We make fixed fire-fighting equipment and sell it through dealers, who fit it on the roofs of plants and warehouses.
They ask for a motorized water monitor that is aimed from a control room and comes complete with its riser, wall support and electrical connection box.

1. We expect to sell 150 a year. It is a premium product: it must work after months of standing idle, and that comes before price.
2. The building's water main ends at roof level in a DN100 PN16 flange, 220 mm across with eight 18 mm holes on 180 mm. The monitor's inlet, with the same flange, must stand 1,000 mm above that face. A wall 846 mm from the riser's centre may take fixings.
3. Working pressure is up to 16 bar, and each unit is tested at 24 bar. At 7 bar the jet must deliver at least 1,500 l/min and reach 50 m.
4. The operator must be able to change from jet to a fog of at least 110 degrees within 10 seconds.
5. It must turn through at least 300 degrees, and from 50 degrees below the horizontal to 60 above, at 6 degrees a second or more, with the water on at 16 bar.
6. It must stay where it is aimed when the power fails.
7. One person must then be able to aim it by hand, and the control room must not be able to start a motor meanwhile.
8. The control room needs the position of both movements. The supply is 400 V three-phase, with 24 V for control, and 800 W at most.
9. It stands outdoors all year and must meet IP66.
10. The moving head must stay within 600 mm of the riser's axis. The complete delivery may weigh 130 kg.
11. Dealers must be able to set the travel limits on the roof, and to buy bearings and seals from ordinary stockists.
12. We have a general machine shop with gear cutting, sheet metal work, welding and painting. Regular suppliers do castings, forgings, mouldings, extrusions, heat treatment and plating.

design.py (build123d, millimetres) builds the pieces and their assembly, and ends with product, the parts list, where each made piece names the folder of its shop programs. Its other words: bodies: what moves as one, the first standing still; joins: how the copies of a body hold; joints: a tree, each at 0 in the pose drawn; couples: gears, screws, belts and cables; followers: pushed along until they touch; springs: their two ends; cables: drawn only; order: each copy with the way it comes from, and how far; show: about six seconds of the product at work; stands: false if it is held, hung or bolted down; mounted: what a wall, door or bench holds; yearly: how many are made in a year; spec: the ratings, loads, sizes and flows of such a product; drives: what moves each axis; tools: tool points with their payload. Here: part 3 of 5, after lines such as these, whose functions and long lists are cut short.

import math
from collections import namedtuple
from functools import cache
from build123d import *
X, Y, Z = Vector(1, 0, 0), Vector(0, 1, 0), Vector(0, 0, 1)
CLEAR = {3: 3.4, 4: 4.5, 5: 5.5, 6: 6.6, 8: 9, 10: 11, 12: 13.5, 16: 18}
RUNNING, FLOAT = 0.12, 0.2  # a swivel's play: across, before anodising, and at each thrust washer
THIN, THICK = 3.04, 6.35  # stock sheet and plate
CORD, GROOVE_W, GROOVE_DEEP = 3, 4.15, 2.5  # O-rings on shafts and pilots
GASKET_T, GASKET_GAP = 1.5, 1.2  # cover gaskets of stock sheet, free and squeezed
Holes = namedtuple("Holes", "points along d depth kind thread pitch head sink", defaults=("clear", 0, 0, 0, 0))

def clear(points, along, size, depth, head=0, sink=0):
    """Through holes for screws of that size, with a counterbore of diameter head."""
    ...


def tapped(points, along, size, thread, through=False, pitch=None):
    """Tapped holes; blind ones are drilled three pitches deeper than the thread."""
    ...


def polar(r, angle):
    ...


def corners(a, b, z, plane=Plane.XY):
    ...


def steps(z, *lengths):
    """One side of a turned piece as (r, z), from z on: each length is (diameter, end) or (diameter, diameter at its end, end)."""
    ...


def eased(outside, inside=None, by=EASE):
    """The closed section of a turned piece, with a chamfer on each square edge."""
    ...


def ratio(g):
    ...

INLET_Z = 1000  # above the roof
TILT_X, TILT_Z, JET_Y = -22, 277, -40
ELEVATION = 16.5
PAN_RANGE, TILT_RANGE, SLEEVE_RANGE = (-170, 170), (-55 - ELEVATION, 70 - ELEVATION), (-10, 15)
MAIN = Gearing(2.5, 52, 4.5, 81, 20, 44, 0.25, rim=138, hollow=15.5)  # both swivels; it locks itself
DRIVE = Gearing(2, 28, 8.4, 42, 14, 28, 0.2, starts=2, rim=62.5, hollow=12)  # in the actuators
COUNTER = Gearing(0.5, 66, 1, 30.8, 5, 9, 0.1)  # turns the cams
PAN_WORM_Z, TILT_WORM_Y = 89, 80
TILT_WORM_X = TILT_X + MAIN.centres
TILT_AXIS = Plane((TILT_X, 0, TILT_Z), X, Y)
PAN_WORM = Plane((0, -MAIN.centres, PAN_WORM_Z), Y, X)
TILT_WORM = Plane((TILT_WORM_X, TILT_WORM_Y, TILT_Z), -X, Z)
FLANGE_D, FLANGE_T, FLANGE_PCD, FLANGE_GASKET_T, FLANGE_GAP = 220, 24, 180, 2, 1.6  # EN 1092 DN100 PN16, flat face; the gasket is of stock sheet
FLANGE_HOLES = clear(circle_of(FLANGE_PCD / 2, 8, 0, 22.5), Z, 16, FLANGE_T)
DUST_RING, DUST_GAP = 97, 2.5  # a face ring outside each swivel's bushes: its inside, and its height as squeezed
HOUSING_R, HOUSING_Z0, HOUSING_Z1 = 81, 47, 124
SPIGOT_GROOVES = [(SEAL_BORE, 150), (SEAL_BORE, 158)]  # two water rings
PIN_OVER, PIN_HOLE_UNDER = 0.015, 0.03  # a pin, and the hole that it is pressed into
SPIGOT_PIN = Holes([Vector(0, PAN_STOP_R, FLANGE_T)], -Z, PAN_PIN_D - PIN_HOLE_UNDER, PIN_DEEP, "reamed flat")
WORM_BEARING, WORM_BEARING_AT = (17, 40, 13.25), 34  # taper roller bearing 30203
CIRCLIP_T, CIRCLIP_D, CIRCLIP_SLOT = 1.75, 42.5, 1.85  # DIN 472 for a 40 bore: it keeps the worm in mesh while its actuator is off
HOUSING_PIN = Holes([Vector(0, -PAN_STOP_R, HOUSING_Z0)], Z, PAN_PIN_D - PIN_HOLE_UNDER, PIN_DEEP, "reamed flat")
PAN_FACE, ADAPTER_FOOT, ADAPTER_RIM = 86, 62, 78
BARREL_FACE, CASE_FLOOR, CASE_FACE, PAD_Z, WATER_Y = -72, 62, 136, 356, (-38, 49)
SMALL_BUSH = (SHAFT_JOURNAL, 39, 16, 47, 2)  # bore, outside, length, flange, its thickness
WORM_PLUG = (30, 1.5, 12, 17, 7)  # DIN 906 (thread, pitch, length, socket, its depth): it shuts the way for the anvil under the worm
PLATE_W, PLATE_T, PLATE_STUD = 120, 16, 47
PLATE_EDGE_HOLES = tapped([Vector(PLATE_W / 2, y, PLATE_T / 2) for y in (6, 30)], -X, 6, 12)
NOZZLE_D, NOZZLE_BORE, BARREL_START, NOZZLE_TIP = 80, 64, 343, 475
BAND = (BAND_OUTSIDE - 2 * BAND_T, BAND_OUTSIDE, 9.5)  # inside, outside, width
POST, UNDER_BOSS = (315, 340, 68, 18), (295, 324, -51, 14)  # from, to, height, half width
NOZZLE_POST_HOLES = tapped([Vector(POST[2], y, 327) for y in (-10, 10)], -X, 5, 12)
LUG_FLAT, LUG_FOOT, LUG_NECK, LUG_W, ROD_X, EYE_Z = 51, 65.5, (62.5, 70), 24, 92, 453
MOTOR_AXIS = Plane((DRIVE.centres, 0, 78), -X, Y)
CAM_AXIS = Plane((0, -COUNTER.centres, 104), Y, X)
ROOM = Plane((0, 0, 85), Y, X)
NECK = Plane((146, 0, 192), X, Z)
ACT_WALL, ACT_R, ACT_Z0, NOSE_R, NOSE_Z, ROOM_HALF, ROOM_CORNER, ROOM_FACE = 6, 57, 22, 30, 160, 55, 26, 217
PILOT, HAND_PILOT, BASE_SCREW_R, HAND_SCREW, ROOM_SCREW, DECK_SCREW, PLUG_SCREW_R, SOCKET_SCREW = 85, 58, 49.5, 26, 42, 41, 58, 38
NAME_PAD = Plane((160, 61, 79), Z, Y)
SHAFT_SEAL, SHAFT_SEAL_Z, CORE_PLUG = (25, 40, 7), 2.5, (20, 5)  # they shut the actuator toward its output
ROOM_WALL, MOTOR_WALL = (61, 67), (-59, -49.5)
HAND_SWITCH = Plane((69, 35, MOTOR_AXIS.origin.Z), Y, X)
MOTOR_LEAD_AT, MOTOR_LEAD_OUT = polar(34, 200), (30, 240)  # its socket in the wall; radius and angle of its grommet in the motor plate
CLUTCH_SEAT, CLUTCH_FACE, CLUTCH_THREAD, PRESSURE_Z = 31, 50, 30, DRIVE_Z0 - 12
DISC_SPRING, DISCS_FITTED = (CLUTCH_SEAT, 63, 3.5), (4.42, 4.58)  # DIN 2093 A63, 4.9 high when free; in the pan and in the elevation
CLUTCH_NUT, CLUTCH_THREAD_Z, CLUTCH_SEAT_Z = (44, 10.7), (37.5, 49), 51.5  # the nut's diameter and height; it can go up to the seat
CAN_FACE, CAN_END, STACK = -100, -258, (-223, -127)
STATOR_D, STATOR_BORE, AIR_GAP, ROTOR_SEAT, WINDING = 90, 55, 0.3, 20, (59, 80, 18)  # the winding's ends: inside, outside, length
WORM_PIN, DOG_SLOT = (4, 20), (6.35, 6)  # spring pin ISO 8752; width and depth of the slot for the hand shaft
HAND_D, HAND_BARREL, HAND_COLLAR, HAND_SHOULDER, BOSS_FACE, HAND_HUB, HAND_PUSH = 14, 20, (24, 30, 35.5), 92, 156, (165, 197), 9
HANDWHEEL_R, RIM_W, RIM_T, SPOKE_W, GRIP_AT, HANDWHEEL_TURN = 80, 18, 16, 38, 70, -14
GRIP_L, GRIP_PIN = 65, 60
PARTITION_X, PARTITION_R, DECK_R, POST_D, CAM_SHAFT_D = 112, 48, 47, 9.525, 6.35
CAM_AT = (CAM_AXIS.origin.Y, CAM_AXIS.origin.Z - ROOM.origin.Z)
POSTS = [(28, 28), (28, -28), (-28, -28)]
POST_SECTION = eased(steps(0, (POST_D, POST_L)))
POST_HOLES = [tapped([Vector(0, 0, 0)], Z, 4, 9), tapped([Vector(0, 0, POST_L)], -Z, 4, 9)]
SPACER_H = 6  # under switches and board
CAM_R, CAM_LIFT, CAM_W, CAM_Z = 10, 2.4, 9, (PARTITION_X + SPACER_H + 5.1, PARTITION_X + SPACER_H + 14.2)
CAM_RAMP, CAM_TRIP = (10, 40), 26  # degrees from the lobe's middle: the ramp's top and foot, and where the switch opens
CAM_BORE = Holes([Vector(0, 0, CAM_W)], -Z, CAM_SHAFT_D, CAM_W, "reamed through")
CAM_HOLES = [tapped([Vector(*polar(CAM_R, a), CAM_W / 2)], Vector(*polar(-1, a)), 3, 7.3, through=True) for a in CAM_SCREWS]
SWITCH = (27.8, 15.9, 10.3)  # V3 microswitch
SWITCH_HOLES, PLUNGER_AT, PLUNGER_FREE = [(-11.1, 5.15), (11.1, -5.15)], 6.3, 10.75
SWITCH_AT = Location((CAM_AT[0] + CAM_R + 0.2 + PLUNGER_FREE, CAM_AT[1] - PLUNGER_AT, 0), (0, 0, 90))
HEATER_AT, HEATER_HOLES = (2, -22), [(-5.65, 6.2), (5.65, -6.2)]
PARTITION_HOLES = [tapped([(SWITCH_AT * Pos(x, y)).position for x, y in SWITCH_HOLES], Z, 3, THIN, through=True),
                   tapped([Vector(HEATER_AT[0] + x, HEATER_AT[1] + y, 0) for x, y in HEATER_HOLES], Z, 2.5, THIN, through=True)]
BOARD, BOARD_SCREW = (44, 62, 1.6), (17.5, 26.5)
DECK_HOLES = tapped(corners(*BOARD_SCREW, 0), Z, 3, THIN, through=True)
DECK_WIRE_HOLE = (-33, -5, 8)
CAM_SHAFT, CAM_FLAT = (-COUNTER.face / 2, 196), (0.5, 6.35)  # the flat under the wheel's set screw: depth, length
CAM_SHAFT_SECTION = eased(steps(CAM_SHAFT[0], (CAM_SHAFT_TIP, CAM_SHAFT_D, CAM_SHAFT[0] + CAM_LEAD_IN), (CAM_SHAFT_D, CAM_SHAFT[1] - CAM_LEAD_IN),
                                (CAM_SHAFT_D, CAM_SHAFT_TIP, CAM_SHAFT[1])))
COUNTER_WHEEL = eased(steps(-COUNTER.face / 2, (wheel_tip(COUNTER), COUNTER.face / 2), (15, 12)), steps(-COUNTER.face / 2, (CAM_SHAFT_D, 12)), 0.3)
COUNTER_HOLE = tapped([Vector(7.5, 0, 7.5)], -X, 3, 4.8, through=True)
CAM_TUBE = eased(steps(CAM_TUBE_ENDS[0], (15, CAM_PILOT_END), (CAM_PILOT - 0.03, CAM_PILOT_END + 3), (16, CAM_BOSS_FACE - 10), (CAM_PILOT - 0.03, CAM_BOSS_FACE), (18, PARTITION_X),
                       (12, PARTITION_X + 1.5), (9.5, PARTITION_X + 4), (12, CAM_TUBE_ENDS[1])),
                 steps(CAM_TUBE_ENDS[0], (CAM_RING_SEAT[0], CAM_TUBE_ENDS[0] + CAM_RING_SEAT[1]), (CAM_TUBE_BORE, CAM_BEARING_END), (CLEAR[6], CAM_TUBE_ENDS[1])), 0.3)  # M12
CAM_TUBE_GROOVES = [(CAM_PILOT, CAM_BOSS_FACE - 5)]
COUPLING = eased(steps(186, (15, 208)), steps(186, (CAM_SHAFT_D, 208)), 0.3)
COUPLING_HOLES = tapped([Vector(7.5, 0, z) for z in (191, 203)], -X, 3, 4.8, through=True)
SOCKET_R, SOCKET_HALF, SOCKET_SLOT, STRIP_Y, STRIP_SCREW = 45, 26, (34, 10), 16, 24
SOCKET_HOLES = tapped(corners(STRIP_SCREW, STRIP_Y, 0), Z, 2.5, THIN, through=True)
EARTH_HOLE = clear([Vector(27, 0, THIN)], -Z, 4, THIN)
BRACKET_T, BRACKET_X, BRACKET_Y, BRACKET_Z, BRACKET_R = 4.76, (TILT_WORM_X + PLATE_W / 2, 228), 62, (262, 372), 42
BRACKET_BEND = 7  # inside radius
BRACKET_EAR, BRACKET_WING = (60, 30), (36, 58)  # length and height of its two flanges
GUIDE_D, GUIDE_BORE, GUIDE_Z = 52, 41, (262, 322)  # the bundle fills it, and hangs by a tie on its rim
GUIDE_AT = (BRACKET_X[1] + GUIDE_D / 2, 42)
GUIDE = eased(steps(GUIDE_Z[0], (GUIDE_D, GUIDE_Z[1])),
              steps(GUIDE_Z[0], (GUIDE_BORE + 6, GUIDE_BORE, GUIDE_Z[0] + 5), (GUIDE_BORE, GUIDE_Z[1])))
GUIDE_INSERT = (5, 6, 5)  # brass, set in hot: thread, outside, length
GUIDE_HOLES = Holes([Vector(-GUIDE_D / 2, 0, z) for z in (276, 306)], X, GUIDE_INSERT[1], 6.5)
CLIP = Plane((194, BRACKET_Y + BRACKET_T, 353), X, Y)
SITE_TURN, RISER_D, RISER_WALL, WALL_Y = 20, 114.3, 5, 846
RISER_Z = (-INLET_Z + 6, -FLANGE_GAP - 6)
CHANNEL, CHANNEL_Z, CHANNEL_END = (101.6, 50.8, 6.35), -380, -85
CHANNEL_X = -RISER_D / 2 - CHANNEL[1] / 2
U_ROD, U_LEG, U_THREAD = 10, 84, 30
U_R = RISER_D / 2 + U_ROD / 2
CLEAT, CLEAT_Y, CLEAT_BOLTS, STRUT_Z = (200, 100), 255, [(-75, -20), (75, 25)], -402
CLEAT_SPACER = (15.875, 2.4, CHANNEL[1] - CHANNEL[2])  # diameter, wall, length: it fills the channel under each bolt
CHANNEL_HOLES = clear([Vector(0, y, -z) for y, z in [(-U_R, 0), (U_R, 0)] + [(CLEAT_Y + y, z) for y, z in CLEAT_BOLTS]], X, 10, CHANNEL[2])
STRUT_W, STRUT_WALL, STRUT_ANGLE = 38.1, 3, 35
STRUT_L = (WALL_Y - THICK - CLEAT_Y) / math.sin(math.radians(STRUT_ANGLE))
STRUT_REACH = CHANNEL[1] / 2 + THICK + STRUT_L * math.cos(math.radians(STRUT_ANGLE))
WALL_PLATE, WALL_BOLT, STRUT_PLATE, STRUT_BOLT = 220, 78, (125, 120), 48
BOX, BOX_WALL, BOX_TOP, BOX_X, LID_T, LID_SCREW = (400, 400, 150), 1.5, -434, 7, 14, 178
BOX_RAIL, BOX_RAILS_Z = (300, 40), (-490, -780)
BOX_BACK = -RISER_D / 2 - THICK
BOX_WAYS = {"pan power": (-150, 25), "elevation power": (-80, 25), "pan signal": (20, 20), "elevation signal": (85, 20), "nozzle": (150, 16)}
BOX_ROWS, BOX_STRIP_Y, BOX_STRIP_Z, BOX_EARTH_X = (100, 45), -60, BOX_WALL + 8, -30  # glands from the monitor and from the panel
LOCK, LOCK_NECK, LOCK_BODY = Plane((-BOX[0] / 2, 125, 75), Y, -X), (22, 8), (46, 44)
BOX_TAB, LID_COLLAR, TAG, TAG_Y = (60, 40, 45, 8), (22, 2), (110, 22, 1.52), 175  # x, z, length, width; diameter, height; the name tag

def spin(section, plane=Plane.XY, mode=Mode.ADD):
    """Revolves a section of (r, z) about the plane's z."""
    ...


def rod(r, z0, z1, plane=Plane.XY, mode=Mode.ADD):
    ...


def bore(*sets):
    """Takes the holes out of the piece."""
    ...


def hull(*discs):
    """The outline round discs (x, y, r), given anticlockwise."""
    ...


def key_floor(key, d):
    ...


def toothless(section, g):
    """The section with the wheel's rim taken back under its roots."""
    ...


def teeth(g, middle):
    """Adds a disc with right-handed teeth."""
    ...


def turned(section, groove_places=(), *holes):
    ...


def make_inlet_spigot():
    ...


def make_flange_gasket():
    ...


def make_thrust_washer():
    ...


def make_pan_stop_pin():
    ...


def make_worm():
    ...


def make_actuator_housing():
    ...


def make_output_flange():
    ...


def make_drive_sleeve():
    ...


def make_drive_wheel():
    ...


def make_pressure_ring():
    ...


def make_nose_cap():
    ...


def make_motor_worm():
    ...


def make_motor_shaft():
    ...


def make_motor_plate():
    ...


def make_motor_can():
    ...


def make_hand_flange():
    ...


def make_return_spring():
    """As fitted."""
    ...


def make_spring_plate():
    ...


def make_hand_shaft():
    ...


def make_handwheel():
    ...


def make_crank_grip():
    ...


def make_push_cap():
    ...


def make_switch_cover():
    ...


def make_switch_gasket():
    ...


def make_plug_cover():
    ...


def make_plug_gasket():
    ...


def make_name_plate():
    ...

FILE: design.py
def partition_blank():
    with BuildSketch() as plan:
        Circle(PARTITION_R - 1)
        with Locations((0, PARTITION_R), (0, -PARTITION_R)):  # it passes the deck's bosses
            SlotOverall(31, 22, rotation=90, mode=Mode.SUBTRACT)
        with Locations(*POSTS):
            Circle(CLEAR[4] / 2, mode=Mode.SUBTRACT)
        with Locations(CAM_AT):
            Circle(6.1, mode=Mode.SUBTRACT)
    return plan.sketch


def make_switch_plate():
    with BuildPart() as plate:
        extrude(partition_blank(), THIN)
        bore(*PARTITION_HOLES)
    return plate.part


def deck_blank():
    with BuildSketch() as plan:
        Circle(DECK_R)
        with Locations(*POSTS, (0, DECK_SCREW), (0, -DECK_SCREW)):
            Circle(CLEAR[4] / 2, mode=Mode.SUBTRACT)
        with Locations(CAM_AT):
            Circle(5.1, mode=Mode.SUBTRACT)
        with Locations(DECK_WIRE_HOLE[:2]):
            Circle(DECK_WIRE_HOLE[2] / 2, mode=Mode.SUBTRACT)
    return plan.sketch


def make_switch_deck():
    with BuildPart() as deck:
        extrude(deck_blank(), THIN)
        bore(DECK_HOLES)
    return deck.part


def make_deck_post():
    return turned(POST_SECTION, (), *POST_HOLES)


def make_cam_shaft():
    with BuildPart() as shaft:
        spin(CAM_SHAFT_SECTION)
        with Locations((CAM_SHAFT_D / 2, 0, COUNTER_HOLE.points[0].Z)):
            Box(2 * CAM_FLAT[0], CAM_SHAFT_D, CAM_FLAT[1], mode=Mode.SUBTRACT)
    return shaft.part


def make_cam_tube():
    return turned(CAM_TUBE, CAM_TUBE_GROOVES)


def make_counter_wheel():
    with BuildPart() as wheel:
        spin(toothless(COUNTER_WHEEL, COUNTER))
        teeth(COUNTER, 0)
        rod(CAM_SHAFT_D / 2, -COUNTER.face, COUNTER.face, mode=Mode.SUBTRACT)
        bore(COUNTER_HOLE)
    return wheel.part


def cam_outline():
    top, foot = CAM_RAMP
    with BuildSketch() as plan:
        with BuildLine():
            for side in (-1, 1):
                ThreePointArc(polar(CAM_R, side * foot), polar(CAM_R + CAM_LIFT / 2, side * (top + foot) / 2), polar(CAM_R + CAM_LIFT, side * top))
            ThreePointArc(polar(CAM_R + CAM_LIFT, -top), (CAM_R + CAM_LIFT, 0), polar(CAM_R + CAM_LIFT, top))
            ThreePointArc(polar(CAM_R, foot), (-CAM_R, 0), polar(CAM_R, -foot))
        make_face()
        fillet([v for v in plan.vertices() if math.hypot(v.X, v.Y) < CAM_R + 0.1], 4)
    return plan.sketch


def make_limit_cam():
    with BuildPart() as cam:
        extrude(cam_outline(), CAM_W, dir=Z)
        bore(CAM_BORE, *CAM_HOLES)
    return cam.part


def make_pot_coupling():
    return turned(COUPLING, (), COUPLING_HOLES)


def make_transmitter_board():
    with BuildPart() as board:
        with BuildSketch():
            Rectangle(*BOARD[:2])
            with Locations(*corners(*BOARD_SCREW, 0)):
                Circle(1.6, mode=Mode.SUBTRACT)
        extrude(amount=BOARD[2])
    return board.part


def socket_blank():
    with BuildSketch() as plan:
        Circle(SOCKET_R)
        Rectangle(2 * SOCKET_R + 1, 2 * SOCKET_HALF, mode=Mode.INTERSECT)
        SlotOverall(*SOCKET_SLOT, mode=Mode.SUBTRACT)
        with Locations((SOCKET_SCREW, 0), (-SOCKET_SCREW, 0), (EARTH_HOLE.points[0].X, 0)):
            Circle(CLEAR[4] / 2, mode=Mode.SUBTRACT)
    return plan.sketch


def make_socket_plate():
    with BuildPart() as plate:
        extrude(socket_blank(), THIN)
        bore(SOCKET_HOLES)
    return plate.part


# ================================================================ cable bracket, riser and wall bracket
def make_cable_bracket():
    (x0, x1), (z0, z1), t, bend = BRACKET_X, BRACKET_Z, BRACKET_T, BRACKET_BEND + BRACKET_T
    with BuildPart() as bracket:
        with BuildSketch(Plane.XY.offset(z0)) as plan:
            Polygon((x0, BRACKET_Y + BRACKET_EAR[0]), (x0, BRACKET_Y), (x1 - t, BRACKET_Y), (x1 - t, BRACKET_Y - BRACKET_WING[0]), (x1, BRACKET_Y - BRACKET_WING[0]),
                    (x1, BRACKET_Y + t), (x0 + t, BRACKET_Y + t), (x0 + t, BRACKET_Y + BRACKET_EAR[0]), align=None)
            for corner, r in (((x0, BRACKET_Y), bend), ((x1, BRACKET_Y + t), bend), ((x0 + t, BRACKET_Y + t), BRACKET_BEND), ((x1 - t, BRACKET_Y), BRACKET_BEND)):
                fillet(plan.vertices().sort_by_distance(corner)[0], r)
        extrude(amount=z1 - z0, dir=Z)
        with BuildSketch(Plane.XZ) as front:
            Polygon((x0 - 1, z1 - BRACKET_EAR[1]), (x0 + bend + t, z1 - BRACKET_EAR[1]), (x0 + 40, z0), (x1 + 1, z0), (x1 + 1, z0 + BRACKET_WING[1]),
                    (x1 - bend, z0 + BRACKET_WING[1]), (x1 - bend, z1), (x0 - 1, z1), align=None)
            fillet(front.vertices().sort_by_distance((x1, z1))[0], BRACKET_R)
        extrude(amount=200, both=True, mode=Mode.INTERSECT)
        bore(clear([Vector(x0, TILT_WORM_Y + p.Y, PAD_Z + p.Z) for p in PLATE_EDGE_HOLES.points], X, 6, t),
             clear([Vector(x1, GUIDE_AT[1], p.Z) for p in GUIDE_HOLES.points], -X, 5, t), clear([CLIP.origin], -Y, 5, t))
    return bracket.part


def make_cable_guide():
    return turned(GUIDE, (), GUIDE_HOLES)


def make_riser():
    return turned(steps(RISER_Z[0], (RISER_D, RISER_Z[1])) + steps(RISER_Z[0], (RISER_D - 2 * RISER_WALL, RISER_Z[1]))[::-1])


def make_channel():
    height, width, wall = CHANNEL
    with BuildPart() as channel:
        with BuildSketch(Plane((0, CHANNEL_END, 0), Z, Y)):
            Rectangle(height, width, align=(Align.CENTER, Align.MIN))
            with Locations((0, wall)):
                Rectangle(height - 2 * wall, width, align=(Align.CENTER, Align.MIN), mode=Mode.SUBTRACT)
        extrude(amount=WALL_Y - THICK - CHANNEL_END)
        bore(CHANNEL_HOLES)
    return channel.part


def make_strut():
    with BuildPart() as strut:
        with BuildSketch(Plane.YZ.offset(-STRUT_W)):
            RectangleRounded(STRUT_W, STRUT_W, 4)
            RectangleRounded(STRUT_W - 2 * STRUT_WALL, STRUT_W - 2 * STRUT_WALL, 1, mode=Mode.SUBTRACT)
        extrude(amount=STRUT_L + 2 * STRUT_W)
        split(bisect_by=Plane((0, 0, 0), z_dir=(*polar(1, -STRUT_ANGLE), 0)))
        split(bisect_by=Plane((STRUT_L, 0, 0), z_dir=(*polar(1, -90 - STRUT_ANGLE), 0)))
    return strut.part


def flat_plate(width, height, holes, d):
    with BuildPart() as plate:
        with BuildSketch():
            RectangleRounded(width, height, 3)
            with Locations(*holes):
                Circle(d / 2, mode=Mode.SUBTRACT)
        extrude(amount=THICK)
    return plate.part


def make_wall_plate():
    return flat_plate(WALL_PLATE, WALL_PLATE, corners(WALL_BOLT, WALL_BOLT, 0), CLEAR[12])


def make_strut_plate():
    return flat_plate(*STRUT_PLATE, [(STRUT_BOLT, 0)], CLEAR[12])


def make_cleat():
    return flat_plate(*CLEAT, CLEAT_BOLTS, CLEAR[10])


def make_cleat_spacer():
    d, wall, length = CLEAT_SPACER
    return turned(steps(0, (d, length)) + steps(0, (d - 2 * wall, length))[::-1])


def make_box_rail():
    return flat_plate(*BOX_RAIL, [(-U_R, 0), (U_R, 0)], CLEAR[10])


def make_name_tag():
    with BuildPart() as tag:
        with BuildSketch():
            RectangleRounded(*TAG[:2], 1)
        extrude(amount=TAG[2])
    return tag.part


# ================================================================ bought parts, drawn simply to their sizes
HEX = {3: (5.5, 2, 2.4), 4: (7, 2.8, 3.2), 5: (8, 3.5, 4.7), 6: (10, 4, 5.2), 8: (13, 5.3, 6.8), 10: (16, 6.4, 8.4), 12: (18, 7.5, 10.8), 16: (24, 10, 14.8)}  # flats, bolt head, nut
CAP_HEAD = {2.5: (4.5, 2), 3: (5.5, 2.5), 4: (7, 3), 5: (8.5, 4), 6: (10, 5), 8: (13, 6)}  # diameter, key
BUTTON_HEAD = {3: (5.7, 1.65, 2), 4: (7.6, 2.2, 2.5), 5: (9.5, 2.75, 3), 6: (10.5, 3.3, 4)}  # diameter, height, key
WASHER = {10: (10.5, 20, 2), 12: (13, 24, 2.5), 16: (17, 30, 3)}
GLAND = {16: (18, 21, 6.4), 20: (24, 24, 13.4), 25: (29, 27, 17.4)}  # flats, height, bore
GLAND_THREAD = 8
STRIP = (8, 8, 16.5, 13)  # poles, pitch, width, height
HAND_SWITCH_NOSE, HAND_SWITCH_PIN, HAND_SWITCH_STROKE, HAND_SWITCH_BACK = 14, 7, 1.7, 26
MOTOR_SOCKET_L, MOTOR_PLUG_L, FILL_RING = 13, 14, (12.2, 15.5, 1.5)
LOCK_WASHER, EARTH_LUG_T, LUG_BARREL = (4.3, 8, 0.5), 0.8, 6.5
POT = (17, 12, 6)  # diameter, depth, bush length
DRIVE_BOX, DRIVE_GEARS, DRIVE_TAIL = (338, 428, 71, 126, 28), (305, 338, POST[2], 112, 22), (274, 305, 80, 104, 9)  # z0, z1, x0, x1, half width
DRIVE_ROD, DRIVE_GLAND = 18, (80, -36, 338)
HOOD_T, HOOD_LIP, HOOD_SCREWS = 1.5, 10, [(120, 348), (112, 333)]  # the sheet hood overhangs the gear head; its screws, x and z
DRIVE_PAD, DRIVE_SEAM = (100, 320, 14, 12), 311  # on the gear head's sides: x, z, height, length; the joint of its end cover


def hexagon(flats, z0, z1, mode=Mode.ADD):
    with BuildSketch(Plane.XY.offset(z0)) as sketch:
        RegularPolygon(flats / 2, 6, major_radius=False)
    extrude(sketch.sketch, z1 - z0, mode=mode)


def hex_body(flats, z0, z1):
    edge = flats * 0.06
    with BuildPart() as body:
        hexagon(flats, z0, z1)
        spin([(0, z0), (flats / 2, z0), (flats * 0.58, z0 + edge), (flats * 0.58, z1 - edge), (flats / 2, z1), (0, z1)], mode=Mode.INTERSECT)
    return body.part


def shank(d, length):
    tip = 0.6 * min(d / 5, 1)
    return [(0, -length), (d / 2 - tip, -length), (d / 2, tip - length), (d / 2, 0)]


@cache
def cap_screw(d, length):
    head, key = CAP_HEAD[d]
    with BuildPart() as screw:
        spin(shank(d, length) + [(head / 2, 0), (head / 2, 0.9 * d), (head / 2 - 0.08 * d, d), (0, d)])
        hexagon(key, 0.45 * d, d, Mode.SUBTRACT)
    return screw.part


@cache
def button_screw(d, length):
    head, height, key = BUTTON_HEAD[d]
    with BuildPart() as screw:
        spin(shank(d, length) + [(head / 2, 0), (head / 2, 0.2 * height), (0.42 * head, 0.65 * height), (0.27 * head, height), (0, height)])
        hexagon(key, 0.35 * height, height, Mode.SUBTRACT)
    return screw.part


@cache
def hex_bolt(d, length):
    with BuildPart() as bolt:
        spin(shank(d, length) + [(0, 0)])
        add(hex_body(HEX[d][0], 0, HEX[d][1]))
    return bolt.part


@cache
def nut(d, height=None, flats=None):
    height = height or HEX[d][2]
    with BuildPart() as body:
        add(hex_body(flats or HEX[d][0], 0, height))
        rod(d / 2, 0, height, mode=Mode.SUBTRACT)
    return body.part


@cache
def lock_nut(d):
    """With a nylon insert."""
    (flats, _, height), collar = HEX[d], max(0.3 * d, 1.8)
    with BuildPart() as body:
        add(nut(d))
        spin([(d / 2, height), (0.47 * flats, height), (0.47 * flats, height + 0.7 * collar), (0.4 * flats, height + collar), (d / 2, height + collar)])
    return body.part


@cache
def set_screw(d, length):
    with BuildPart() as screw:
        spin(shank(d, length) + [(0, 0)])
        hexagon(d / 2, -d / 2, 0, Mode.SUBTRACT)
    return screw.part


@cache
def stud(d, length):
    return turned(shank(d, length) + [(0, 0)])


@cache
def ring(inside, outside, height):
    return turned(steps(0, (outside, height)) + steps(0, (inside, height))[::-1])


def dowel(d, length):
    m6 = d + PIN_OVER
    return turned(steps(0, (d - 1, m6, 2), (m6, length - 2), (m6, d - 1, length)) + [(0, length), (0, 0)])


@cache
def cord_ring(inside, cord):
    with BuildPart() as seal:
        Torus((inside + cord) / 2, cord / 2)
    return seal.part


def o_ring(d):
    """For a groove in a shaft of that diameter."""
    return cord_ring(d - 2 * GROOVE_DEEP, CORD)


@cache
def wrapped_bush(size):
    d, outside, length = size
    return turned(eased(steps(0, (outside + 0.04, length)), steps(0, (d, length)), 0.3))


@cache
def parallel_key(key, square=False):
    with BuildPart() as body:
        with BuildSketch(Plane((0, 0, 0), Z, X)):
            Rectangle(key.length - key.width, key.width) if square else SlotOverall(key.length, key.width)
        extrude(amount=key.height)
    return body.part


def make_circlip():
    outer, width, lug, eye, gap = CIRCLIP_D / 2, 3.9, 5.8, 2.5, 7
    with BuildPart() as clip:
        with BuildSketch():
            Circle(outer)
            with Locations((-0.2 * width, 0)):
                Circle(outer - 0.8 * width, mode=Mode.SUBTRACT)
            with PolarLocations(outer - lug / 2 - 0.1, 2, 160, 80):
                Circle(lug / 2)
                Circle(eye / 2, mode=Mode.SUBTRACT)
            Rectangle(2 * outer, gap, align=(Align.MAX, Align.CENTER), mode=Mode.SUBTRACT)
        extrude(amount=CIRCLIP_T)
    return clip.part


def make_guide_band():
    """Split, to be opened over the barrel."""
    with BuildPart() as band:
        add(ring(*BAND))
        Box(NOZZLE_D, 3, BAND[2], align=(Align.MIN, Align.CENTER, Align.MIN), rotation=(0, 0, 90), mode=Mode.SUBTRACT)
    return band.part


def make_spring_pin():
    d, length = WORM_PIN
    with BuildPart() as pin:
        spin(eased(steps(-length, (d, 0)), steps(-length, (0.6 * d, 0)), 0.3))
        Box(d, 0.5, length, align=(Align.MIN, Align.CENTER, Align.MAX), mode=Mode.SUBTRACT)
    return pin.part


@cache
def disc_spring(fitted):
    """Its rim stands on z = 0."""
    inside, outside, t = DISC_SPRING
    return turned([(outside / 2 - 1, 0), (outside / 2, 0), (outside / 2, t), (inside / 2 + 1.5, fitted), (inside / 2, fitted), (inside / 2, fitted - t)])


def make_clutch_nut():
    d, height = CLUTCH_NUT
    with BuildPart() as body:
        spin(steps(0, (d, height - 4), (d - 6, height)) + steps(0, (CLUTCH_THREAD, height))[::-1])
        with PolarLocations(d / 2, 4):
            Box(5, 5, 2 * height, mode=Mode.SUBTRACT)
    return body.part


def make_fill_plug():
    with BuildPart() as plug:
        spin(shank(12, 12) + [(8.5, 0), (8.5, 2.5), (8, 3), (0, 3)])
        hexagon(6, -4, 3, Mode.SUBTRACT)
    return plug.part


def make_worm_plug():
    d, _, length, socket, deep = WORM_PLUG
    with BuildPart() as plug:
        spin(shank(d, length) + [(0, 0)])
        hexagon(socket, -deep, 0, Mode.SUBTRACT)
    return plug.part


@cache
def ball_bearing(size):
    """Inner ring with its row of balls, and outer ring."""
    d, outside, width = size
    race, ball = d + 0.3 * (outside - d), 0.1 * (outside - d)
    inner, outer = (steps(0, (at, (width - ball) / 2), (at, at + ball, width / 2), (at + ball, at, (width + ball) / 2), (at, width)) for at in (race, race + 0.04))
    return turned(eased(inner, steps(0, (d, width)), 0.3)), turned(eased(steps(0, (outside, width)), outer, 0.3))


@cache
def taper_bearing():
    """Cone with its rollers, and cup; the cone's back is on z = 0."""
    d, outside, width = WORM_BEARING
    cone = [(d / 2 + 1, 0), (14.5, 0), (14.5, 2.25), (17.93, 2.25), (15.7, width - 1.5), (12, width - 1.25), (d / 2, width - 1.25), (d / 2, 1)]
    return turned(cone), turned([(18, 2.25), (outside / 2, 2.25), (outside / 2, width - 1), (outside / 2 - 1, width), (15.42, width)])


def make_wall_anchor():
    return turned(eased(steps(-100, (12, 9, -88), (9, -78), (12, 0))))


def make_u_bolt():
    with BuildPart() as bolt:
        with BuildLine() as line:
            Line((-U_LEG, -U_R), (0, -U_R))
            ThreePointArc((0, -U_R), (U_R, 0), (0, U_R))
            Line((0, U_R), (-U_LEG, U_R))
        with BuildSketch(Plane((-U_LEG, -U_R, 0), Y, X)):
            Circle(U_ROD / 2)
        sweep(path=line.line)
    return bolt.part


def make_dome_nut():
    with BuildPart() as body:
        add(hex_body(HEX[16][0], 0, 12.8))
        rod(11.4, 12.8, 20.6)
        with Locations((0, 0, 20.6)):
            Sphere(11.4)
        rod(8, 0, 19.2, mode=Mode.SUBTRACT)
    return body.part


def make_shaft_bush():
    d, outside, length, flange, lip = SMALL_BUSH
    return turned(steps(lip - length, (outside, 0), (flange, lip)) + steps(lip - length, (d, lip))[::-1])

@cache
def lip_seal(size):
    d, outside, width = size
    return turned([(d / 2 + 1, 0), (outside / 2 - 0.5, 0), (outside / 2 + 0.1, 1), (outside / 2 + 0.1, width), (outside / 2 - 2, width), (outside / 2 - 2, 2),
                   (d / 2 + 2.5, 2), (d / 2 + 2.5, width - 1), (d / 2 + 0.8, width - 1), (d / 2 - 0.2, width - 2), (d / 2 + 1, 2)])


def make_guide_insert():
    d, outside, length = GUIDE_INSERT
    return turned(steps(-length, (outside, 0)) + steps(-length, (d, 0))[::-1])


def make_core_plug():
    d, height = CORE_PLUG
    return turned([(0, -height), (d / 2 - 1, -height), (d / 2 + 0.07, 1 - height), (d / 2 + 0.07, 0), (d / 2 - 1, 0), (d / 2 - 1, 1 - height), (0, 1 - height)])


def make_grease_nipple():
    with BuildPart() as nipple:
        spin(shank(6, 5.5) + [(2.2, 3), (2.2, 7), (3.25, 8.5), (3.25, 9.5), (2, 11), (0, 11)])
        add(hex_body(7, 0, 3))
    return nipple.part


def make_grip_pin():
    with BuildPart() as pin:
        spin(shank(6, 11) + [(4, 0), (4, GRIP_PIN), (6.5, GRIP_PIN), (6.5, GRIP_PIN + 5.5), (0, GRIP_PIN + 5.5)])
        hexagon(4, GRIP_PIN + 2.5, GRIP_PIN + 5.5, Mode.SUBTRACT)
    return pin.part


@cache
def gland(m):
    flats, height, way = GLAND[m]
    with BuildPart() as body:
        spin(shank(m, GLAND_THREAD) + [(0.46 * flats, 0), (0.46 * flats, 0.8 * height), (way / 2 + 1.5, height), (0, height)])
        add([hex_body(flats, 0, 0.24 * height), hex_body(flats, 0.3 * height, 0.66 * height)])
        rod(way / 2, -GLAND_THREAD, height, mode=Mode.SUBTRACT)
    return body.part


def make_blind_plug():
    with BuildPart() as plug:
        spin(shank(20, GLAND_THREAD) + [(13, 0), (13, 3), (11.5, 4.5), (0, 4.5)])
        with Locations((0, 0, 4.5)):
            Box(30, 2, 5, mode=Mode.SUBTRACT)
    return plug.part


def make_stator():
    (z0, z1), (inside, outside, length) = STACK, WINDING
    return turned(eased(steps(z0 - length, (outside, z0), (STATOR_D, z1), (outside, z1 + length)), steps(z0 - length, (inside, z0), (STATOR_BORE, z1), (inside, z1 + length))))


def make_rotor():
    """With the end rings of its cage."""
    (z0, z1), d = STACK, STATOR_BORE - 2 * AIR_GAP
    return turned(eased(steps(z0 - 7, (d - 2, z0), (d, z1), (d - 2, z1 + 7)), steps(z0 - 7, (34, z0), (ROTOR_SEAT, z1), (34, z1 + 7)), 0.3))


def make_motor_socket():
    """Its collar lies on z = 0; a rib keys the plug."""
    with BuildPart() as socket:
        spin(shank(12, MOTOR_SOCKET_L) + [(0, 0)])
        add(hex_body(13, 0, 3))
        with BuildSketch(Plane.XY.offset(3)):
            Circle(4.5)
            with Locations((4.5, 0)):
                Rectangle(2, 1.5, mode=Mode.SUBTRACT)
        extrude(amount=-9, mode=Mode.SUBTRACT)
    return socket.part


def make_motor_plug():
    with BuildPart() as plug:
        spin(eased(steps(-5, (9.04, 3), (13, MOTOR_PLUG_L))))
        with Locations((4.5, 0, -1)):
            Box(2.2, 1.7, 8, mode=Mode.SUBTRACT)
    return plug.part


def make_hand_switch():
    """Its hexagon lies on z = 0."""
    with BuildPart() as body:
        spin(eased(steps(-HAND_SWITCH_NOSE, (11, -9), (16, 8), (18, HAND_SWITCH_BACK - 7))))
        add(hex_body(19, 0, 8))
        rod(HAND_SWITCH_PIN / 2 + 0.05, -HAND_SWITCH_NOSE, -4, mode=Mode.SUBTRACT)
        with GridLocations(8, 1, 2, 1), Locations((0, 0, HAND_SWITCH_BACK - 4)):
            Box(0.8, 6.3, 8)
    return body.part


def make_hand_switch_pin():
    """Pressed in; its round tip is on z = 0."""
    r = HAND_SWITCH_PIN / 2
    with BuildPart() as pin:
        rod(r, r, 10)
        with Locations((0, 0, r)):
            Sphere(r)
    return pin.part


def make_travel_switch():
    length, height, thickness = SWITCH
    with BuildPart() as body:
        with BuildSketch():
            RectangleRounded(length, height, 1)
            with Locations(*SWITCH_HOLES):
                Circle(1.55, mode=Mode.SUBTRACT)
        extrude(amount=thickness)
        rod(1.65, height / 2 - 5.4, height, Plane((PLUNGER_AT, 0, thickness / 2), X, Y), Mode.SUBTRACT)
        with Locations((-9, -height / 2 - 3.5, thickness / 2)):
            Box(0.5, 9, 4.8)
        with Locations(*[(length / 2 + 3.5, y, thickness / 2) for y in (4.5, -1.5)]):
            Box(9, 0.5, 4.8)
    return body.part


def make_switch_plunger():
    with BuildPart() as plunger:
        rod(1.6, PLUNGER_FREE - 6, PLUNGER_FREE, Plane((PLUNGER_AT, 0, SWITCH[2] / 2), X, Y))
        fillet(plunger.edges().filter_by(GeomType.CIRCLE).sort_by(Axis.Y)[-1], 1.2)
    return plunger.part


def make_potentiometer():
    with BuildPart() as pot:
        spin(steps(-THIN - POT[2], (10, 0), (POT[0], POT[1])) + [(0, POT[1]), (0, 4), (CAM_SHAFT_D / 2 + 0.03, 4), (CAM_SHAFT_D / 2 + 0.03, -THIN - POT[2] + 0.01)])
        with Locations(*[(x, -POT[0] / 2 - 1.5, POT[1] - 3) for x in (-3, 0, 3)]):
            Box(1.5, 5, 0.5)
    return pot.part


def make_potentiometer_shaft():
    return turned(eased(steps(CAM_SHAFT[1] + 1 - ROOM_FACE - THIN, (CAM_SHAFT_D, 4)), by=0.3))


def make_heater():
    with BuildPart() as heater:
        with BuildSketch():
            Rectangle(15.4, 16.5)
            with Locations(*HEATER_HOLES):
                Circle(1.35, mode=Mode.SUBTRACT)
        extrude(amount=1.6)
        Box(15.4, 7.4, 8.2, align=(Align.CENTER, Align.CENTER, Align.MIN))
        rod(0.75, -14, 14, Plane((0, 0, 4.2), Y, X))
    return heater.part


def make_terminal_strip():
    poles, pitch, width, height = STRIP
    with BuildPart() as strip:
        Box(poles * pitch - 3, 5.1, 2.5, align=(Align.CENTER, Align.CENTER, Align.MIN))
        with GridLocations(pitch, 1, poles, 1):
            Box(pitch - 1, width, 6.4, align=(Align.CENTER, Align.CENTER, Align.MIN))
            with Locations((0, -4.2), (0, 4.2)):
                Cylinder(3, height, align=(Align.CENTER, Align.CENTER, Align.MIN))
                with Locations((0, 0, height)):
                    Cylinder(2.2, 3, mode=Mode.SUBTRACT)
            with Locations(Location((0, 0, 3.4), (90, 0, 0))):
                Cylinder(1.4, width + 1, mode=Mode.SUBTRACT)
        bore(Holes([Vector(x, 0, height) for x in (-STRIP_SCREW, STRIP_SCREW)], -Z, 2.7, height, head=4.8, sink=height - 6.4))
    return strip.part


def drive_block(z0, z1, x0, x1, half, corner):
    with BuildSketch(Plane(((x0 + x1) / 2, 0, z0), X, Z)) as sketch:
        RectangleRounded(x1 - x0, 2 * half, corner)
    extrude(sketch.sketch, z1 - z0)


def make_nozzle_drive():
    """Motor and screw under a sheet hood, the gear head behind, and the lead's spiral guard."""
    (x, y, z), (rear, _, low, top, half) = DRIVE_GLAND, DRIVE_BOX
    with BuildPart() as case:
        drive_block(*DRIVE_GEARS, 7)
        fillet(case.faces().sort_by(Axis.Z)[0].edges(), 5)
        with BuildSketch(Plane.XY.offset(DRIVE_SEAM)), Locations((sum(DRIVE_GEARS[2:4]) / 2, 0)):
            Circle(2 * DRIVE_GEARS[4])
            RectangleRounded(DRIVE_GEARS[3] - DRIVE_GEARS[2] - 1.6, 2 * DRIVE_GEARS[4] - 1.6, 6.2, mode=Mode.SUBTRACT)
        extrude(amount=0.8, mode=Mode.SUBTRACT)
        with BuildSketch(Plane.XZ), Locations(DRIVE_PAD[:2]):
            RectangleRounded(*DRIVE_PAD[2:], 2)
        extrude(amount=DRIVE_GEARS[4] + 2, both=True)
        drive_block(*DRIVE_BOX, 2.5)
        with BuildSketch(Plane.XY.offset(rear)), Locations(((low + top) / 2, 0)):
            RectangleRounded(top - low, 2 * half, 2.5)
            with Locations((-2 * HOOD_T, 0)):
                RectangleRounded(top - low + 2 * HOOD_T, 2 * (half - HOOD_T), 1, mode=Mode.SUBTRACT)
        extrude(amount=-HOOD_LIP)
        with BuildSketch(Plane.XZ) as tail, Locations((ROD_X, DRIVE_TAIL[0])):
            Rectangle(DRIVE_TAIL[3] - DRIVE_TAIL[2], DRIVE_TAIL[1] - DRIVE_TAIL[0], align=(Align.CENTER, Align.MIN))
            fillet(tail.vertices().group_by(Axis.Y)[0], 9)
        extrude(amount=DRIVE_TAIL[4], both=True)
        for side in (-1, 1):  # screw heads
            with Locations(*[Plane((at, side * 13, DRIVE_GEARS[0]), X, -Z) for at in (78, 102)], *[Plane((at, side * half, along), X, Y * side) for at, along in HOOD_SCREWS]):
                add(button_screw(3, 6))
        rod(5, -20, 20, Plane((ROD_X, 0, DRIVE_TAIL[0] + 12), X, Y), Mode.SUBTRACT)
        rod(7, 20, 44, Plane((x, 0, z + 6), X, -Y))
        with Locations((x, y, 0)):
            add(hex_body(15, z - 14, z + 2))
        spin([(0, z - 86)] + [(r, z - 86 + 5 * k + dz) for k in range(15) for r, dz in ((3.8, 0), (5.4 + k / 12, 1), (5.4 + k / 12, 2.5), (3.8, 3.5))] + [(0, z - 10)], Plane((x, y, 0)))
        rod(3.2, z - 90, z - 70, Plane((x, y, 0)), Mode.SUBTRACT)
        rod(DRIVE_ROD / 2 + 0.05, 365, 430, Plane((ROD_X, 0, 0)), Mode.SUBTRACT)
        bore(clear([Vector(top, p.Y, p.Z) for p in NOZZLE_POST_HOLES.points], -X, 5, top - POST[2], 9.5, top - DRIVE_GEARS[3] + 4))
    return case.part


def make_nozzle_drive_rod():
    with BuildPart() as fork:
        rod(14, -LUG_W / 2 - 5, LUG_W / 2 + 5, Plane((ROD_X, 0, EYE_Z), X, Y))
        fillet(fork.edges().filter_by(GeomType.CIRCLE), 2)
        rod(DRIVE_ROD / 2, 375, EYE_Z - 7, Plane((ROD_X, 0, 0)))
        with Locations((ROD_X, 0, EYE_Z - 6.5)):
            Box(40, LUG_W + 0.1, 30, align=(Align.CENTER, Align.CENTER, Align.MIN), mode=Mode.SUBTRACT)
        rod(3.05, -20, 20, Plane((ROD_X, 0, EYE_Z), X, Y), Mode.SUBTRACT)
    return fork.part


def make_cable_clip():
    """A saddle for the nozzle's lead, behind the bracket."""
    with BuildPart() as clip:
        with BuildSketch():
            Rectangle(12, 12)
            Circle(CLEAR[5] / 2, mode=Mode.SUBTRACT)
        extrude(amount=2)
        with Locations(Location((0, -11, 5), (0, 90, 0))):
            Cylinder(5, 12)
        with Locations((0, -7, 1)):
            Box(12, 8, 2)
        with Locations(Location((0, -11, 5), (0, 90, 0))):
            Cylinder(3.3, 13, mode=Mode.SUBTRACT)
    return clip.part


@cache
def grommet(length, width):
    """For a hole or slot of that size in the thin sheet."""
    with BuildPart() as body:
        for lip, z0, z1 in ((3, -1.5, 0), (0, 0, THIN), (3, THIN, THIN + 1.5)):
            with BuildSketch(Plane.XY.offset(z0)):
                for more, mode in ((lip, Mode.ADD), (-3, Mode.SUBTRACT)):
                    SlotOverall(length + more, width + more, mode=mode) if length > width else Circle((width + more) / 2, mode=mode)
            extrude(amount=z1 - z0)
    return body.part


def make_earth_lug():
    """Its barrel is bent up."""
    with BuildPart() as lug:
        with BuildSketch():
            add(hull((0, 0, 4), (-LUG_BARREL, 0, 2)))
            Circle(2.15, mode=Mode.SUBTRACT)
        extrude(amount=EARTH_LUG_T)
        rod(1.8, 0, 8, Plane((-LUG_BARREL, 0, 0)))
    return lug.part


def cable_tie(*discs):
    """Drawn tight round cables (x, y, r)."""
    with BuildPart() as tie:
        with BuildSketch():
            add(hull(*[(x, y, r + 1.2) for x, y, r in discs]))
            add(hull(*[(x, y, r - 0.1) for x, y, r in discs]), mode=Mode.SUBTRACT)
        extrude(amount=2.4, both=True)
        with Locations((discs[0][0] + discs[0][2] + 3.5, discs[0][1])):
            Box(6, 6, 8)
    return tie.part


def make_riser_flange():
    return turned(eased(steps(0, (FLANGE_D, FLANGE_T)), steps(0, (RISER_D, FLANGE_T))), (), FLANGE_HOLES)


LID_HOLES = tapped(corners(LID_SCREW, LID_SCREW, BOX[2]), -Z, 6, 12)
BOX_STRIP_HOLES = tapped([Vector(x + side * STRIP_SCREW, BOX_STRIP_Y, BOX_STRIP_Z) for x, _ in BOX_WAYS.values() for side in (-1, 1)], -Z, 2.5, 6)
BOX_EARTH = tapped([Vector(BOX_EARTH_X, BOX_STRIP_Y, BOX_STRIP_Z)], -Z, 4, 5.8)
LID_EARTH = tapped([Vector(BOX_EARTH_X, 60, 3)], Z, 4, 5.8)
BOX_RAILS = [z - BOX_TOP + BOX[1] / 2 for z in BOX_RAILS_Z]


def make_junction_box():
    """Its back is on z = 0, and y is up."""
    with BuildPart() as box:
        with BuildSketch():
            RectangleRounded(*BOX[:2], 4)
        extrude(amount=BOX[2])
        with BuildSketch(Plane.XY.offset(BOX_WALL)):
            RectangleRounded(BOX[0] - 2 * BOX_WALL, BOX[1] - 2 * BOX_WALL, 2.5)
        extrude(amount=BOX[2], mode=Mode.SUBTRACT)
        with Locations(*corners(LID_SCREW + 6, LID_SCREW + 6, BOX[2] - 9)):
            Box(30, 30, 18)
        with Locations((0, BOX_STRIP_Y, BOX_STRIP_Z)):
            Box(370, 16, BOX_STRIP_Z - BOX_WALL, align=(Align.CENTER, Align.CENTER, Align.MAX))
        with Locations(*[(side * BOX_TAB[0], BOX[1] / 2, BOX_TAB[1]) for side in (-1, 1)]):
            Box(BOX_TAB[2], 2 * BOX_WALL, BOX_TAB[3])
        bore(LID_HOLES, BOX_STRIP_HOLES, BOX_EARTH, clear([Vector(side * U_R - BOX_X, y, 0) for y in BOX_RAILS for side in (-1, 1)], Z, 10, BOX_WALL),
             *[Holes([Vector(x, -BOX[1] / 2, z) for z in BOX_ROWS], Y, m + 0.3, BOX_WALL) for x, m in BOX_WAYS.values()],
             Holes([LOCK.origin], X, LOCK_NECK[0] + 0.3, BOX_WALL))
    return box.part


def make_box_lid():
    with BuildPart() as lid:
        with BuildSketch():
            RectangleRounded(*BOX[:2], 4)
        extrude(amount=LID_T)
        fillet(lid.faces().sort_by(Axis.Z)[-1].edges(), 3)
        with BuildSketch():
            Rectangle(BOX[0] - 2 * BOX_WALL, BOX[1] - 2 * BOX_WALL)
            with Locations(*corners(LID_SCREW, LID_SCREW, 0)):
                Circle(10, mode=Mode.SUBTRACT)
        extrude(amount=LID_T - BOX_WALL, mode=Mode.SUBTRACT)
        rod(5, 0, LID_T - 4, Plane(LID_EARTH.points[0]))
        with Locations(*corners(LID_SCREW, LID_SCREW, LID_T)):
            Cone(LID_COLLAR[0] / 2, LID_COLLAR[0] / 2 - 1, LID_COLLAR[1], align=(Align.CENTER, Align.CENTER, Align.MIN))
        bore(clear(corners(LID_SCREW, LID_SCREW, LID_T + LID_COLLAR[1]), -Z, 6, LID_T + LID_COLLAR[1], 13, 4 + LID_COLLAR[1]), LID_EARTH)
    return lid.part


def make_lock_switch():
    """The outside of the box's wall is on z = 0; its threaded neck stands out through it."""
    width, depth = LOCK_BODY
    with BuildPart() as body:
        with Locations((0, 0, -BOX_WALL)):
            Box(width, width, depth, align=(Align.CENTER, Align.CENTER, Align.MAX))
        rod(LOCK_NECK[0] / 2, -BOX_WALL - 5, LOCK_NECK[1])
    return body.part


def make_lock_switch_front():
    """Ring nut and handle, with the padlock's hole."""
    with BuildPart() as front:
        with BuildSketch():
            RectangleRounded(60, 60, 6)
        extrude(amount=12)
        with Locations((0, 0, 12)):
            Box(50, 14, 20, align=(Align.CENTER, Align.CENTER, Align.MIN))
        rod(LOCK_NECK[0] / 2, 0, LOCK_NECK[1] + 1, mode=Mode.SUBTRACT)
        rod(4, -10, 10, Plane((18, 0, 22), X, Y), Mode.SUBTRACT)
    return front.part


# ================================================================ where the pieces stand
BASE = Pos(0, 0, INLET_Z)
SITE = BASE * Rot(0, 0, SITE_TURN)
CASE = BASE * TILT_AXIS.location
ARM = BASE * Pos(TILT_X, 0, TILT_Z) * Rot(0, ELEVATION, 0)
HUB = ARM * Plane((0, 0, 0), Z, Y).location
JET = ARM * Plane((0, JET_Y, 0), Z, -X).location
PLATE = BASE * Pos(TILT_WORM_X, TILT_WORM_Y, PAD_Z)
BOX_AT = SITE * Plane((BOX_X, BOX_BACK, BOX_TOP - BOX[1] / 2), X, -Y).location
FLIP = Rot(180, 0, 0)
TAPERS = [Pos(0, 0, -WORM_BEARING_AT) * FLIP, Pos(0, 0, WORM_BEARING_AT)]

# Each of these lists holds the pan's, then the elevation's
AXES, RANGES = ("pan", "elevation"), (PAN_RANGE, TILT_RANGE)
SEATS = [BASE * PAN_WORM.location, BASE * TILT_WORM.location]
WORM_TURNS = [0, MAIN.teeth * ELEVATION]
WORMS = [at * Rot(0, 0, turn) for at, turn in zip(SEATS, WORM_TURNS)]
ACTUATORS = [SEATS[0] * Pos(0, 0, PAN_FACE) * Rot(0, 0, 90), PLATE * Pos(0, 0, PLATE_T)]
SLEEVE_TURNS = [(WORM_TURNS[0] - 90) % 360, (WORM_TURNS[1] + 180) % 360]
SLEEVES = [at * Rot(0, 0, turn) for at, turn in zip(ACTUATORS, SLEEVE_TURNS)]
DISC_RIMS = [at * Pos(0, 0, PRESSURE_Z - fitted) for at, fitted in zip(SLEEVES, DISCS_FITTED)]
MOTORS = [at * MOTOR_AXIS.location for at in ACTUATORS]
ROTORS = [at * Rot(0, 0, HANDWHEEL_TURN) for at in MOTORS]
DRIVE_WHEELS = [at * Rot(0, 0, -HANDWHEEL_TURN / ratio(DRIVE)) for at in ACTUATORS]
HAND_SWITCHES = [at * HAND_SWITCH.location for at in ACTUATORS]
HAND_SWITCH_PINS = [at * Pos(0, 0, DRIVE.centres + HAND_COLLAR[0] / 2 - HAND_SWITCH.origin.X) for at in HAND_SWITCHES]
MOTOR_SOCKETS = [at * Pos(*MOTOR_LEAD_AT, MOTOR_WALL[0]) * FLIP for at in MOTORS]
TUBES = [at * CAM_AXIS.location for at in ACTUATORS]
COUNTERS = [at * Rot(0, 0, -((turn + 90) % 360) / COUNTER.teeth) for at, turn in zip(TUBES, SLEEVE_TURNS)]
CAMS = [at * Pos(0, 0, z) * Rot(0, 0, end * MAIN.teeth / COUNTER.teeth + math.copysign(CAM_TRIP, end))
        for at, ends in zip(TUBES, RANGES) for z, end in zip(CAM_Z, ends)]
ROOMS = [at * ROOM.location for at in ACTUATORS]
PARTITIONS = [at * Pos(0, 0, PARTITION_X) for at in ROOMS]
DECKS = [at * Pos(0, 0, ROOM_FACE) for at in ROOMS]
SWITCHES = [at * SWITCH_AT * Pos(0, 0, THIN + SPACER_H + k * SWITCH[2]) for at in PARTITIONS for k in range(2)]
POTS = [at * Pos(*CAM_AT, THIN) for at in DECKS]
NECKS = [at * NECK.location for at in ACTUATORS]
PLUGS = [at * Pos(0, 0, GASKET_GAP) for at in NECKS]
LABELS = [place for at, motor in zip(ACTUATORS, MOTORS) for place in (at * NAME_PAD.location, motor * Pos(0, 0, CAN_END) * FLIP)]
U_BOLTS = [SITE * Pos(0, 0, CHANNEL_Z)] + [SITE * Pos(0, 0, z) * Rot(0, 0, 90) for z in BOX_RAILS_Z]
STRUTS = [SITE * Pos(CHANNEL_X, CLEAT_Y, STRUT_Z) * Rot(0, turn, 0) * Pos(CHANNEL[1] / 2 + THICK, 0, 0) * Rot(0, 0, STRUT_ANGLE) for turn in (0, 180)]
WALL = SITE * Plane((CHANNEL_X, WALL_Y, 0), X, -Y).location
STRUT_PLATES = [WALL * Pos(0, STRUT_Z, 0) * Rot(0, 0, turn) * Pos(STRUT_REACH, 0, 0) for turn in (0, 180)]
ANCHORS = [WALL * Pos(p) * Pos(0, CHANNEL_Z, THICK) for p in corners(WALL_BOLT, WALL_BOLT, 0)] + [at * Pos(STRUT_BOLT, 0, THICK) for at in STRUT_PLATES]
THROUGH_BOLTS = [SITE * Plane((THICK - RISER_D / 2, CLEAT_Y + y, CHANNEL_Z + z), Y, X).location for y, z in CLEAT_BOLTS]
U_NUTS = [at * Plane((-RISER_D / 2 - THICK - BOX_WALL * (k > 0), y, 0), Y, -X).location for k, at in enumerate(U_BOLTS) for y in (-U_R, U_R)]
LID = BOX_AT * Pos(0, 0, BOX[2])
EARTHS = [at * Pos(EARTH_HOLE.points[0]) for at in NECKS] + [BOX_AT * Pos(BOX_EARTH.points[0]), LID * Pos(LID_EARTH.points[0]) * FLIP]
BOX_ENTRIES = {m: [BOX_AT * Plane((x, -BOX[1] / 2, z), X, -Y).location for x, size in BOX_WAYS.values() if size == m for z in BOX_ROWS] for m in GLAND}


def over(frames, holes, height=0):
    """In each frame, the places that far outside the mouths of the holes, facing out."""
    return [frame * Plane(p - holes.along * height, z_dir=-holes.along).location for frame in frames for p in holes.points]


def each(frames, *places):
    return [frame * place for frame in frames for place in places]


def up(z):
    return Pos(0, 0, z)


def keys_at(key, d):
    return [Rot(0, 0, turn) * Pos(key_floor(key, d), 0, key.middle) for turn in key.turns]


def point(frame, *xyz):
    return [round(v, 3) for v in (frame * Pos(*xyz)).position]


def way(frame, along=Z):
    return [round(v, 6) for v in (frame * Pos(along)).position - frame.position]


# The five cables lie side by side, as they pass the guide
POWER_D, SIGNAL_D, LEAD_D, CORE_D = 17, 13, 6, 1.5
BUNDLE = {"elevation power": (7, -9, POWER_D), "pan power": (7, 9, POWER_D), "pan signal": (-9, 10.5, SIGNAL_D), "nozzle": (-14, 0, LEAD_D),
          "elevation signal": (-9, -10.5, SIGNAL_D)}
PAIR = {"power": (7, 0, POWER_D), "signal": (-8.5, 0, SIGNAL_D)}
HANG = [(*GUIDE_AT, GUIDE_Z[1]), (*GUIDE_AT, GUIDE_Z[0]), (251, 42, 170), (245, 42, 85), (218, 42, -149), (187, 42, -322), (181, 42, -447)]
PAIR_RUN = [(197, -60, 546), (202, -50, 480), (222, -15, 413)]
PAN_PAIR = [BASE * Plane((197, 36, 389), -Y, -X).location, BASE * Pos(249, 53, 347) * Rot(0, -20, 0)]


def across(line, k):
    """A frame at a point of a run, its z against the run."""
    back = (Vector(line[max(k - 1, 0)]) - Vector(line[min(k + 1, len(line) - 1)])).normalized()
    return BASE * Plane(line[k], Y.cross(back), back).location


if __name__ == "__main__":
    taper_cone, taper_cup = taper_bearing()

    housing, output_flange, drive_sleeve, nose_cap = make_actuator_housing(), make_output_flange(), make_drive_sleeve(), make_nose_cap()
    drive_wheel, pressure_ring, clutch_nut = make_drive_wheel(), make_pressure_ring(), make_clutch_nut()
    motor_worm, motor_plate, motor_can, motor_shaft = make_motor_worm(), make_motor_plate(), make_motor_can(), make_motor_shaft()
    stator, rotor, spring_pin, motor_socket, motor_plug = make_stator(), make_rotor(), make_spring_pin(), make_motor_socket(), make_motor_plug()
    return_spring, spring_plate, hand_switch, hand_switch_pin = make_return_spring(), make_spring_plate(), make_hand_switch(), make_hand_switch_pin()
    hand_flange, hand_shaft, handwheel, fill_plug = make_hand_flange(), make_hand_shaft(), make_handwheel(), make_fill_plug()
    grip, grip_pin, push_cap, name_plate = make_crank_grip(), make_grip_pin(), make_push_cap(), make_name_plate()
    switch_plate, deck, post, board = make_switch_plate(), make_switch_deck(), make_deck_post(), make_transmitter_board()
    cam_tube, cam_shaft, counter_wheel, cam, coupling = make_cam_tube(), make_cam_shaft(), make_counter_wheel(), make_limit_cam(), make_pot_coupling()
    switch, plunger, heater, pot, pot_shaft = make_travel_switch(), make_switch_plunger(), make_heater(), make_potentiometer(), make_potentiometer_shaft()
    switch_cover, switch_gasket, plug_cover, plug_gasket = make_switch_cover(), make_switch_gasket(), make_plug_cover(), make_plug_gasket()
    socket_plate, strip, blind_plug, nipple = make_socket_plate(), make_terminal_strip(), make_blind_plug(), make_grease_nipple()
    worm, thrust_washer, riser_flange, u_bolt, earth_lug = make_worm(), make_thrust_washer(), make_riser_flange(), make_u_bolt(), make_earth_lug()
    strut, strut_plate, cleat, box_rail, anchor = make_strut(), make_strut_plate(), make_cleat(), make_box_rail(), make_wall_anchor()
    core_plug, cleat_spacer, insert = make_core_plug(), make_cleat_spacer(), make_guide_insert()
    pan_pin, circlip, guide_band = make_pan_stop_pin(), make_circlip(), make_guide_band()
    bundle_tie, pair_tie = (cable_tie(*[(x, y, d / 2) for x, y, d in cables.values() if d > LEAD_D]) for cables in (BUNDLE, PAIR))
    assembly = Compound(children=[
        BASE * make_riser(),  # Riser-1
        *[at * riser_flange for at in (Pos(0, 0, 0), BASE * up(-FLANGE_GAP - FLANGE_T))],  # Riser flange
        SITE * Pos(-RISER_D / 2, 0, CHANNEL_Z) * Rot(0, 180, 0) * make_channel(),  # Channel-1
        WALL * Pos(0, CHANNEL_Z, 0) * make_wall_plate(),  # Wall plate-1
        *[SITE * Plane((CHANNEL_X + x, CLEAT_Y, CHANNEL_Z), Y, X).location * cleat for x in (CHANNEL[1] / 2, -CHANNEL[1] / 2 - THICK)],  # Cleat
        *[at * strut for at in STRUTS],  # Strut
        *[at * strut_plate for at in STRUT_PLATES],  # Strut plate
        *[at * hex_bolt(10, 80) for at in THROUGH_BOLTS],  # Cleat bolt
        *[at * up(-CHANNEL[1] - THICK) * cleat_spacer for at in THROUGH_BOLTS],  # Cleat spacer
        *[at * up(-CHANNEL[1] - 2 * THICK) * FLIP * nut(10) for at in THROUGH_BOLTS],  # Cleat nut
        *[at * up(22) * anchor for at in ANCHORS],  # Wall anchor
        *[at * ring(*WASHER[12]) for at in ANCHORS],  # Anchor washer
        *[at * up(WASHER[12][2]) * nut(12) for at in ANCHORS],  # Anchor nut
        *[at * u_bolt for at in U_BOLTS],  # U-bolt
        *[at * ring(*WASHER[10]) for at in U_NUTS[:2]],  # U-bolt washer
        *[at * ring(*WASHER[10]) for at in U_NUTS[2:]],  # Sealing washer
        *[at * up(WASHER[10][2]) * nut(10) for at in U_NUTS],  # U-bolt nut
        *[SITE * Plane((0, -RISER_D / 2, z), X, -Y).location * box_rail for z in BOX_RAILS_Z],  # Box rail
        BOX_AT * make_junction_box(),  # Junction box-1
        LID * make_box_lid(),  # Box lid-1
        LID * Pos(0, TAG_Y, LID_T) * make_name_tag(),  # Name tag-1
        *[at * button_screw(6, 20) for at in over([BOX_AT], LID_HOLES, LID_T - 4)],  # Lid screw
        *[BOX_AT * Pos(x, BOX_STRIP_Y, BOX_STRIP_Z) * strip for x, _ in BOX_WAYS.values()],  # Box terminal strip
        *[at * cap_screw(2.5, 12) for at in over([BOX_AT], BOX_STRIP_HOLES, 6.4)],  # Box strip screw
        *[at * up(LOCK_WASHER[2] + EARTH_LUG_T) * cap_screw(4, 6) for at in EARTHS[2:]],  # Box earth screw
        BOX_AT * LOCK.location * make_lock_switch(),  # Lock switch-1
        BOX_AT * LOCK.location * make_lock_switch_front(),  # Lock switch front-1
        *[at * gland(25) for at in BOX_ENTRIES[25]],  # Box gland M25
        *[at * gland(20) for at in BOX_ENTRIES[20]],  # Box gland M20
        *[at * gland(16) for at in BOX_ENTRIES[16]],  # Box gland M16
        *[at * up(-BOX_WALL) * FLIP * nut(25, 3.5, 30) for at in BOX_ENTRIES[25]],  # Gland nut M25
        *[at * up(-BOX_WALL) * FLIP * nut(20, 3, 24) for at in BOX_ENTRIES[20]],  # Gland nut M20
        *[at * up(-BOX_WALL) * FLIP * nut(16, 3, 19) for at in BOX_ENTRIES[16]],  # Gland nut M16

        BASE * up(-(FLANGE_GAP + FLANGE_GASKET_T) / 2) * make_flange_gasket(),  # Flange gasket-1
        BASE * make_inlet_spigot(),  # Inlet spigot-1
        *[at * hex_bolt(16, 70) for at in over([BASE], FLANGE_HOLES, FLANGE_GAP + FLANGE_T)],  # Flange bolt
        *[at * FLIP * ring(*WASHER[16]) for at in over([BASE], FLANGE_HOLES, -FLANGE_T)],  # Flange washer
        *[at * FLIP * nut(16) for at in over([BASE], FLANGE_HOLES, -FLANGE_T - WASHER[16][2])],  # Flange nut
        *[at * cord_ring(DUST_RING, CORD) for at in (BASE * up(HOUSING_Z0 - DUST_GAP / 2), CASE * up(BARREL_FACE - FLOAT + DUST_GAP / 2))],  # Dust ring
        *[BASE * up(z) * o_ring(d) for d, z in SPIGOT_GROOVES],  # Pan water ring
        *[at * pan_pin for at in over([BASE], SPIGOT_PIN) + over([BASE], HOUSING_PIN)],  # Pan stop pin
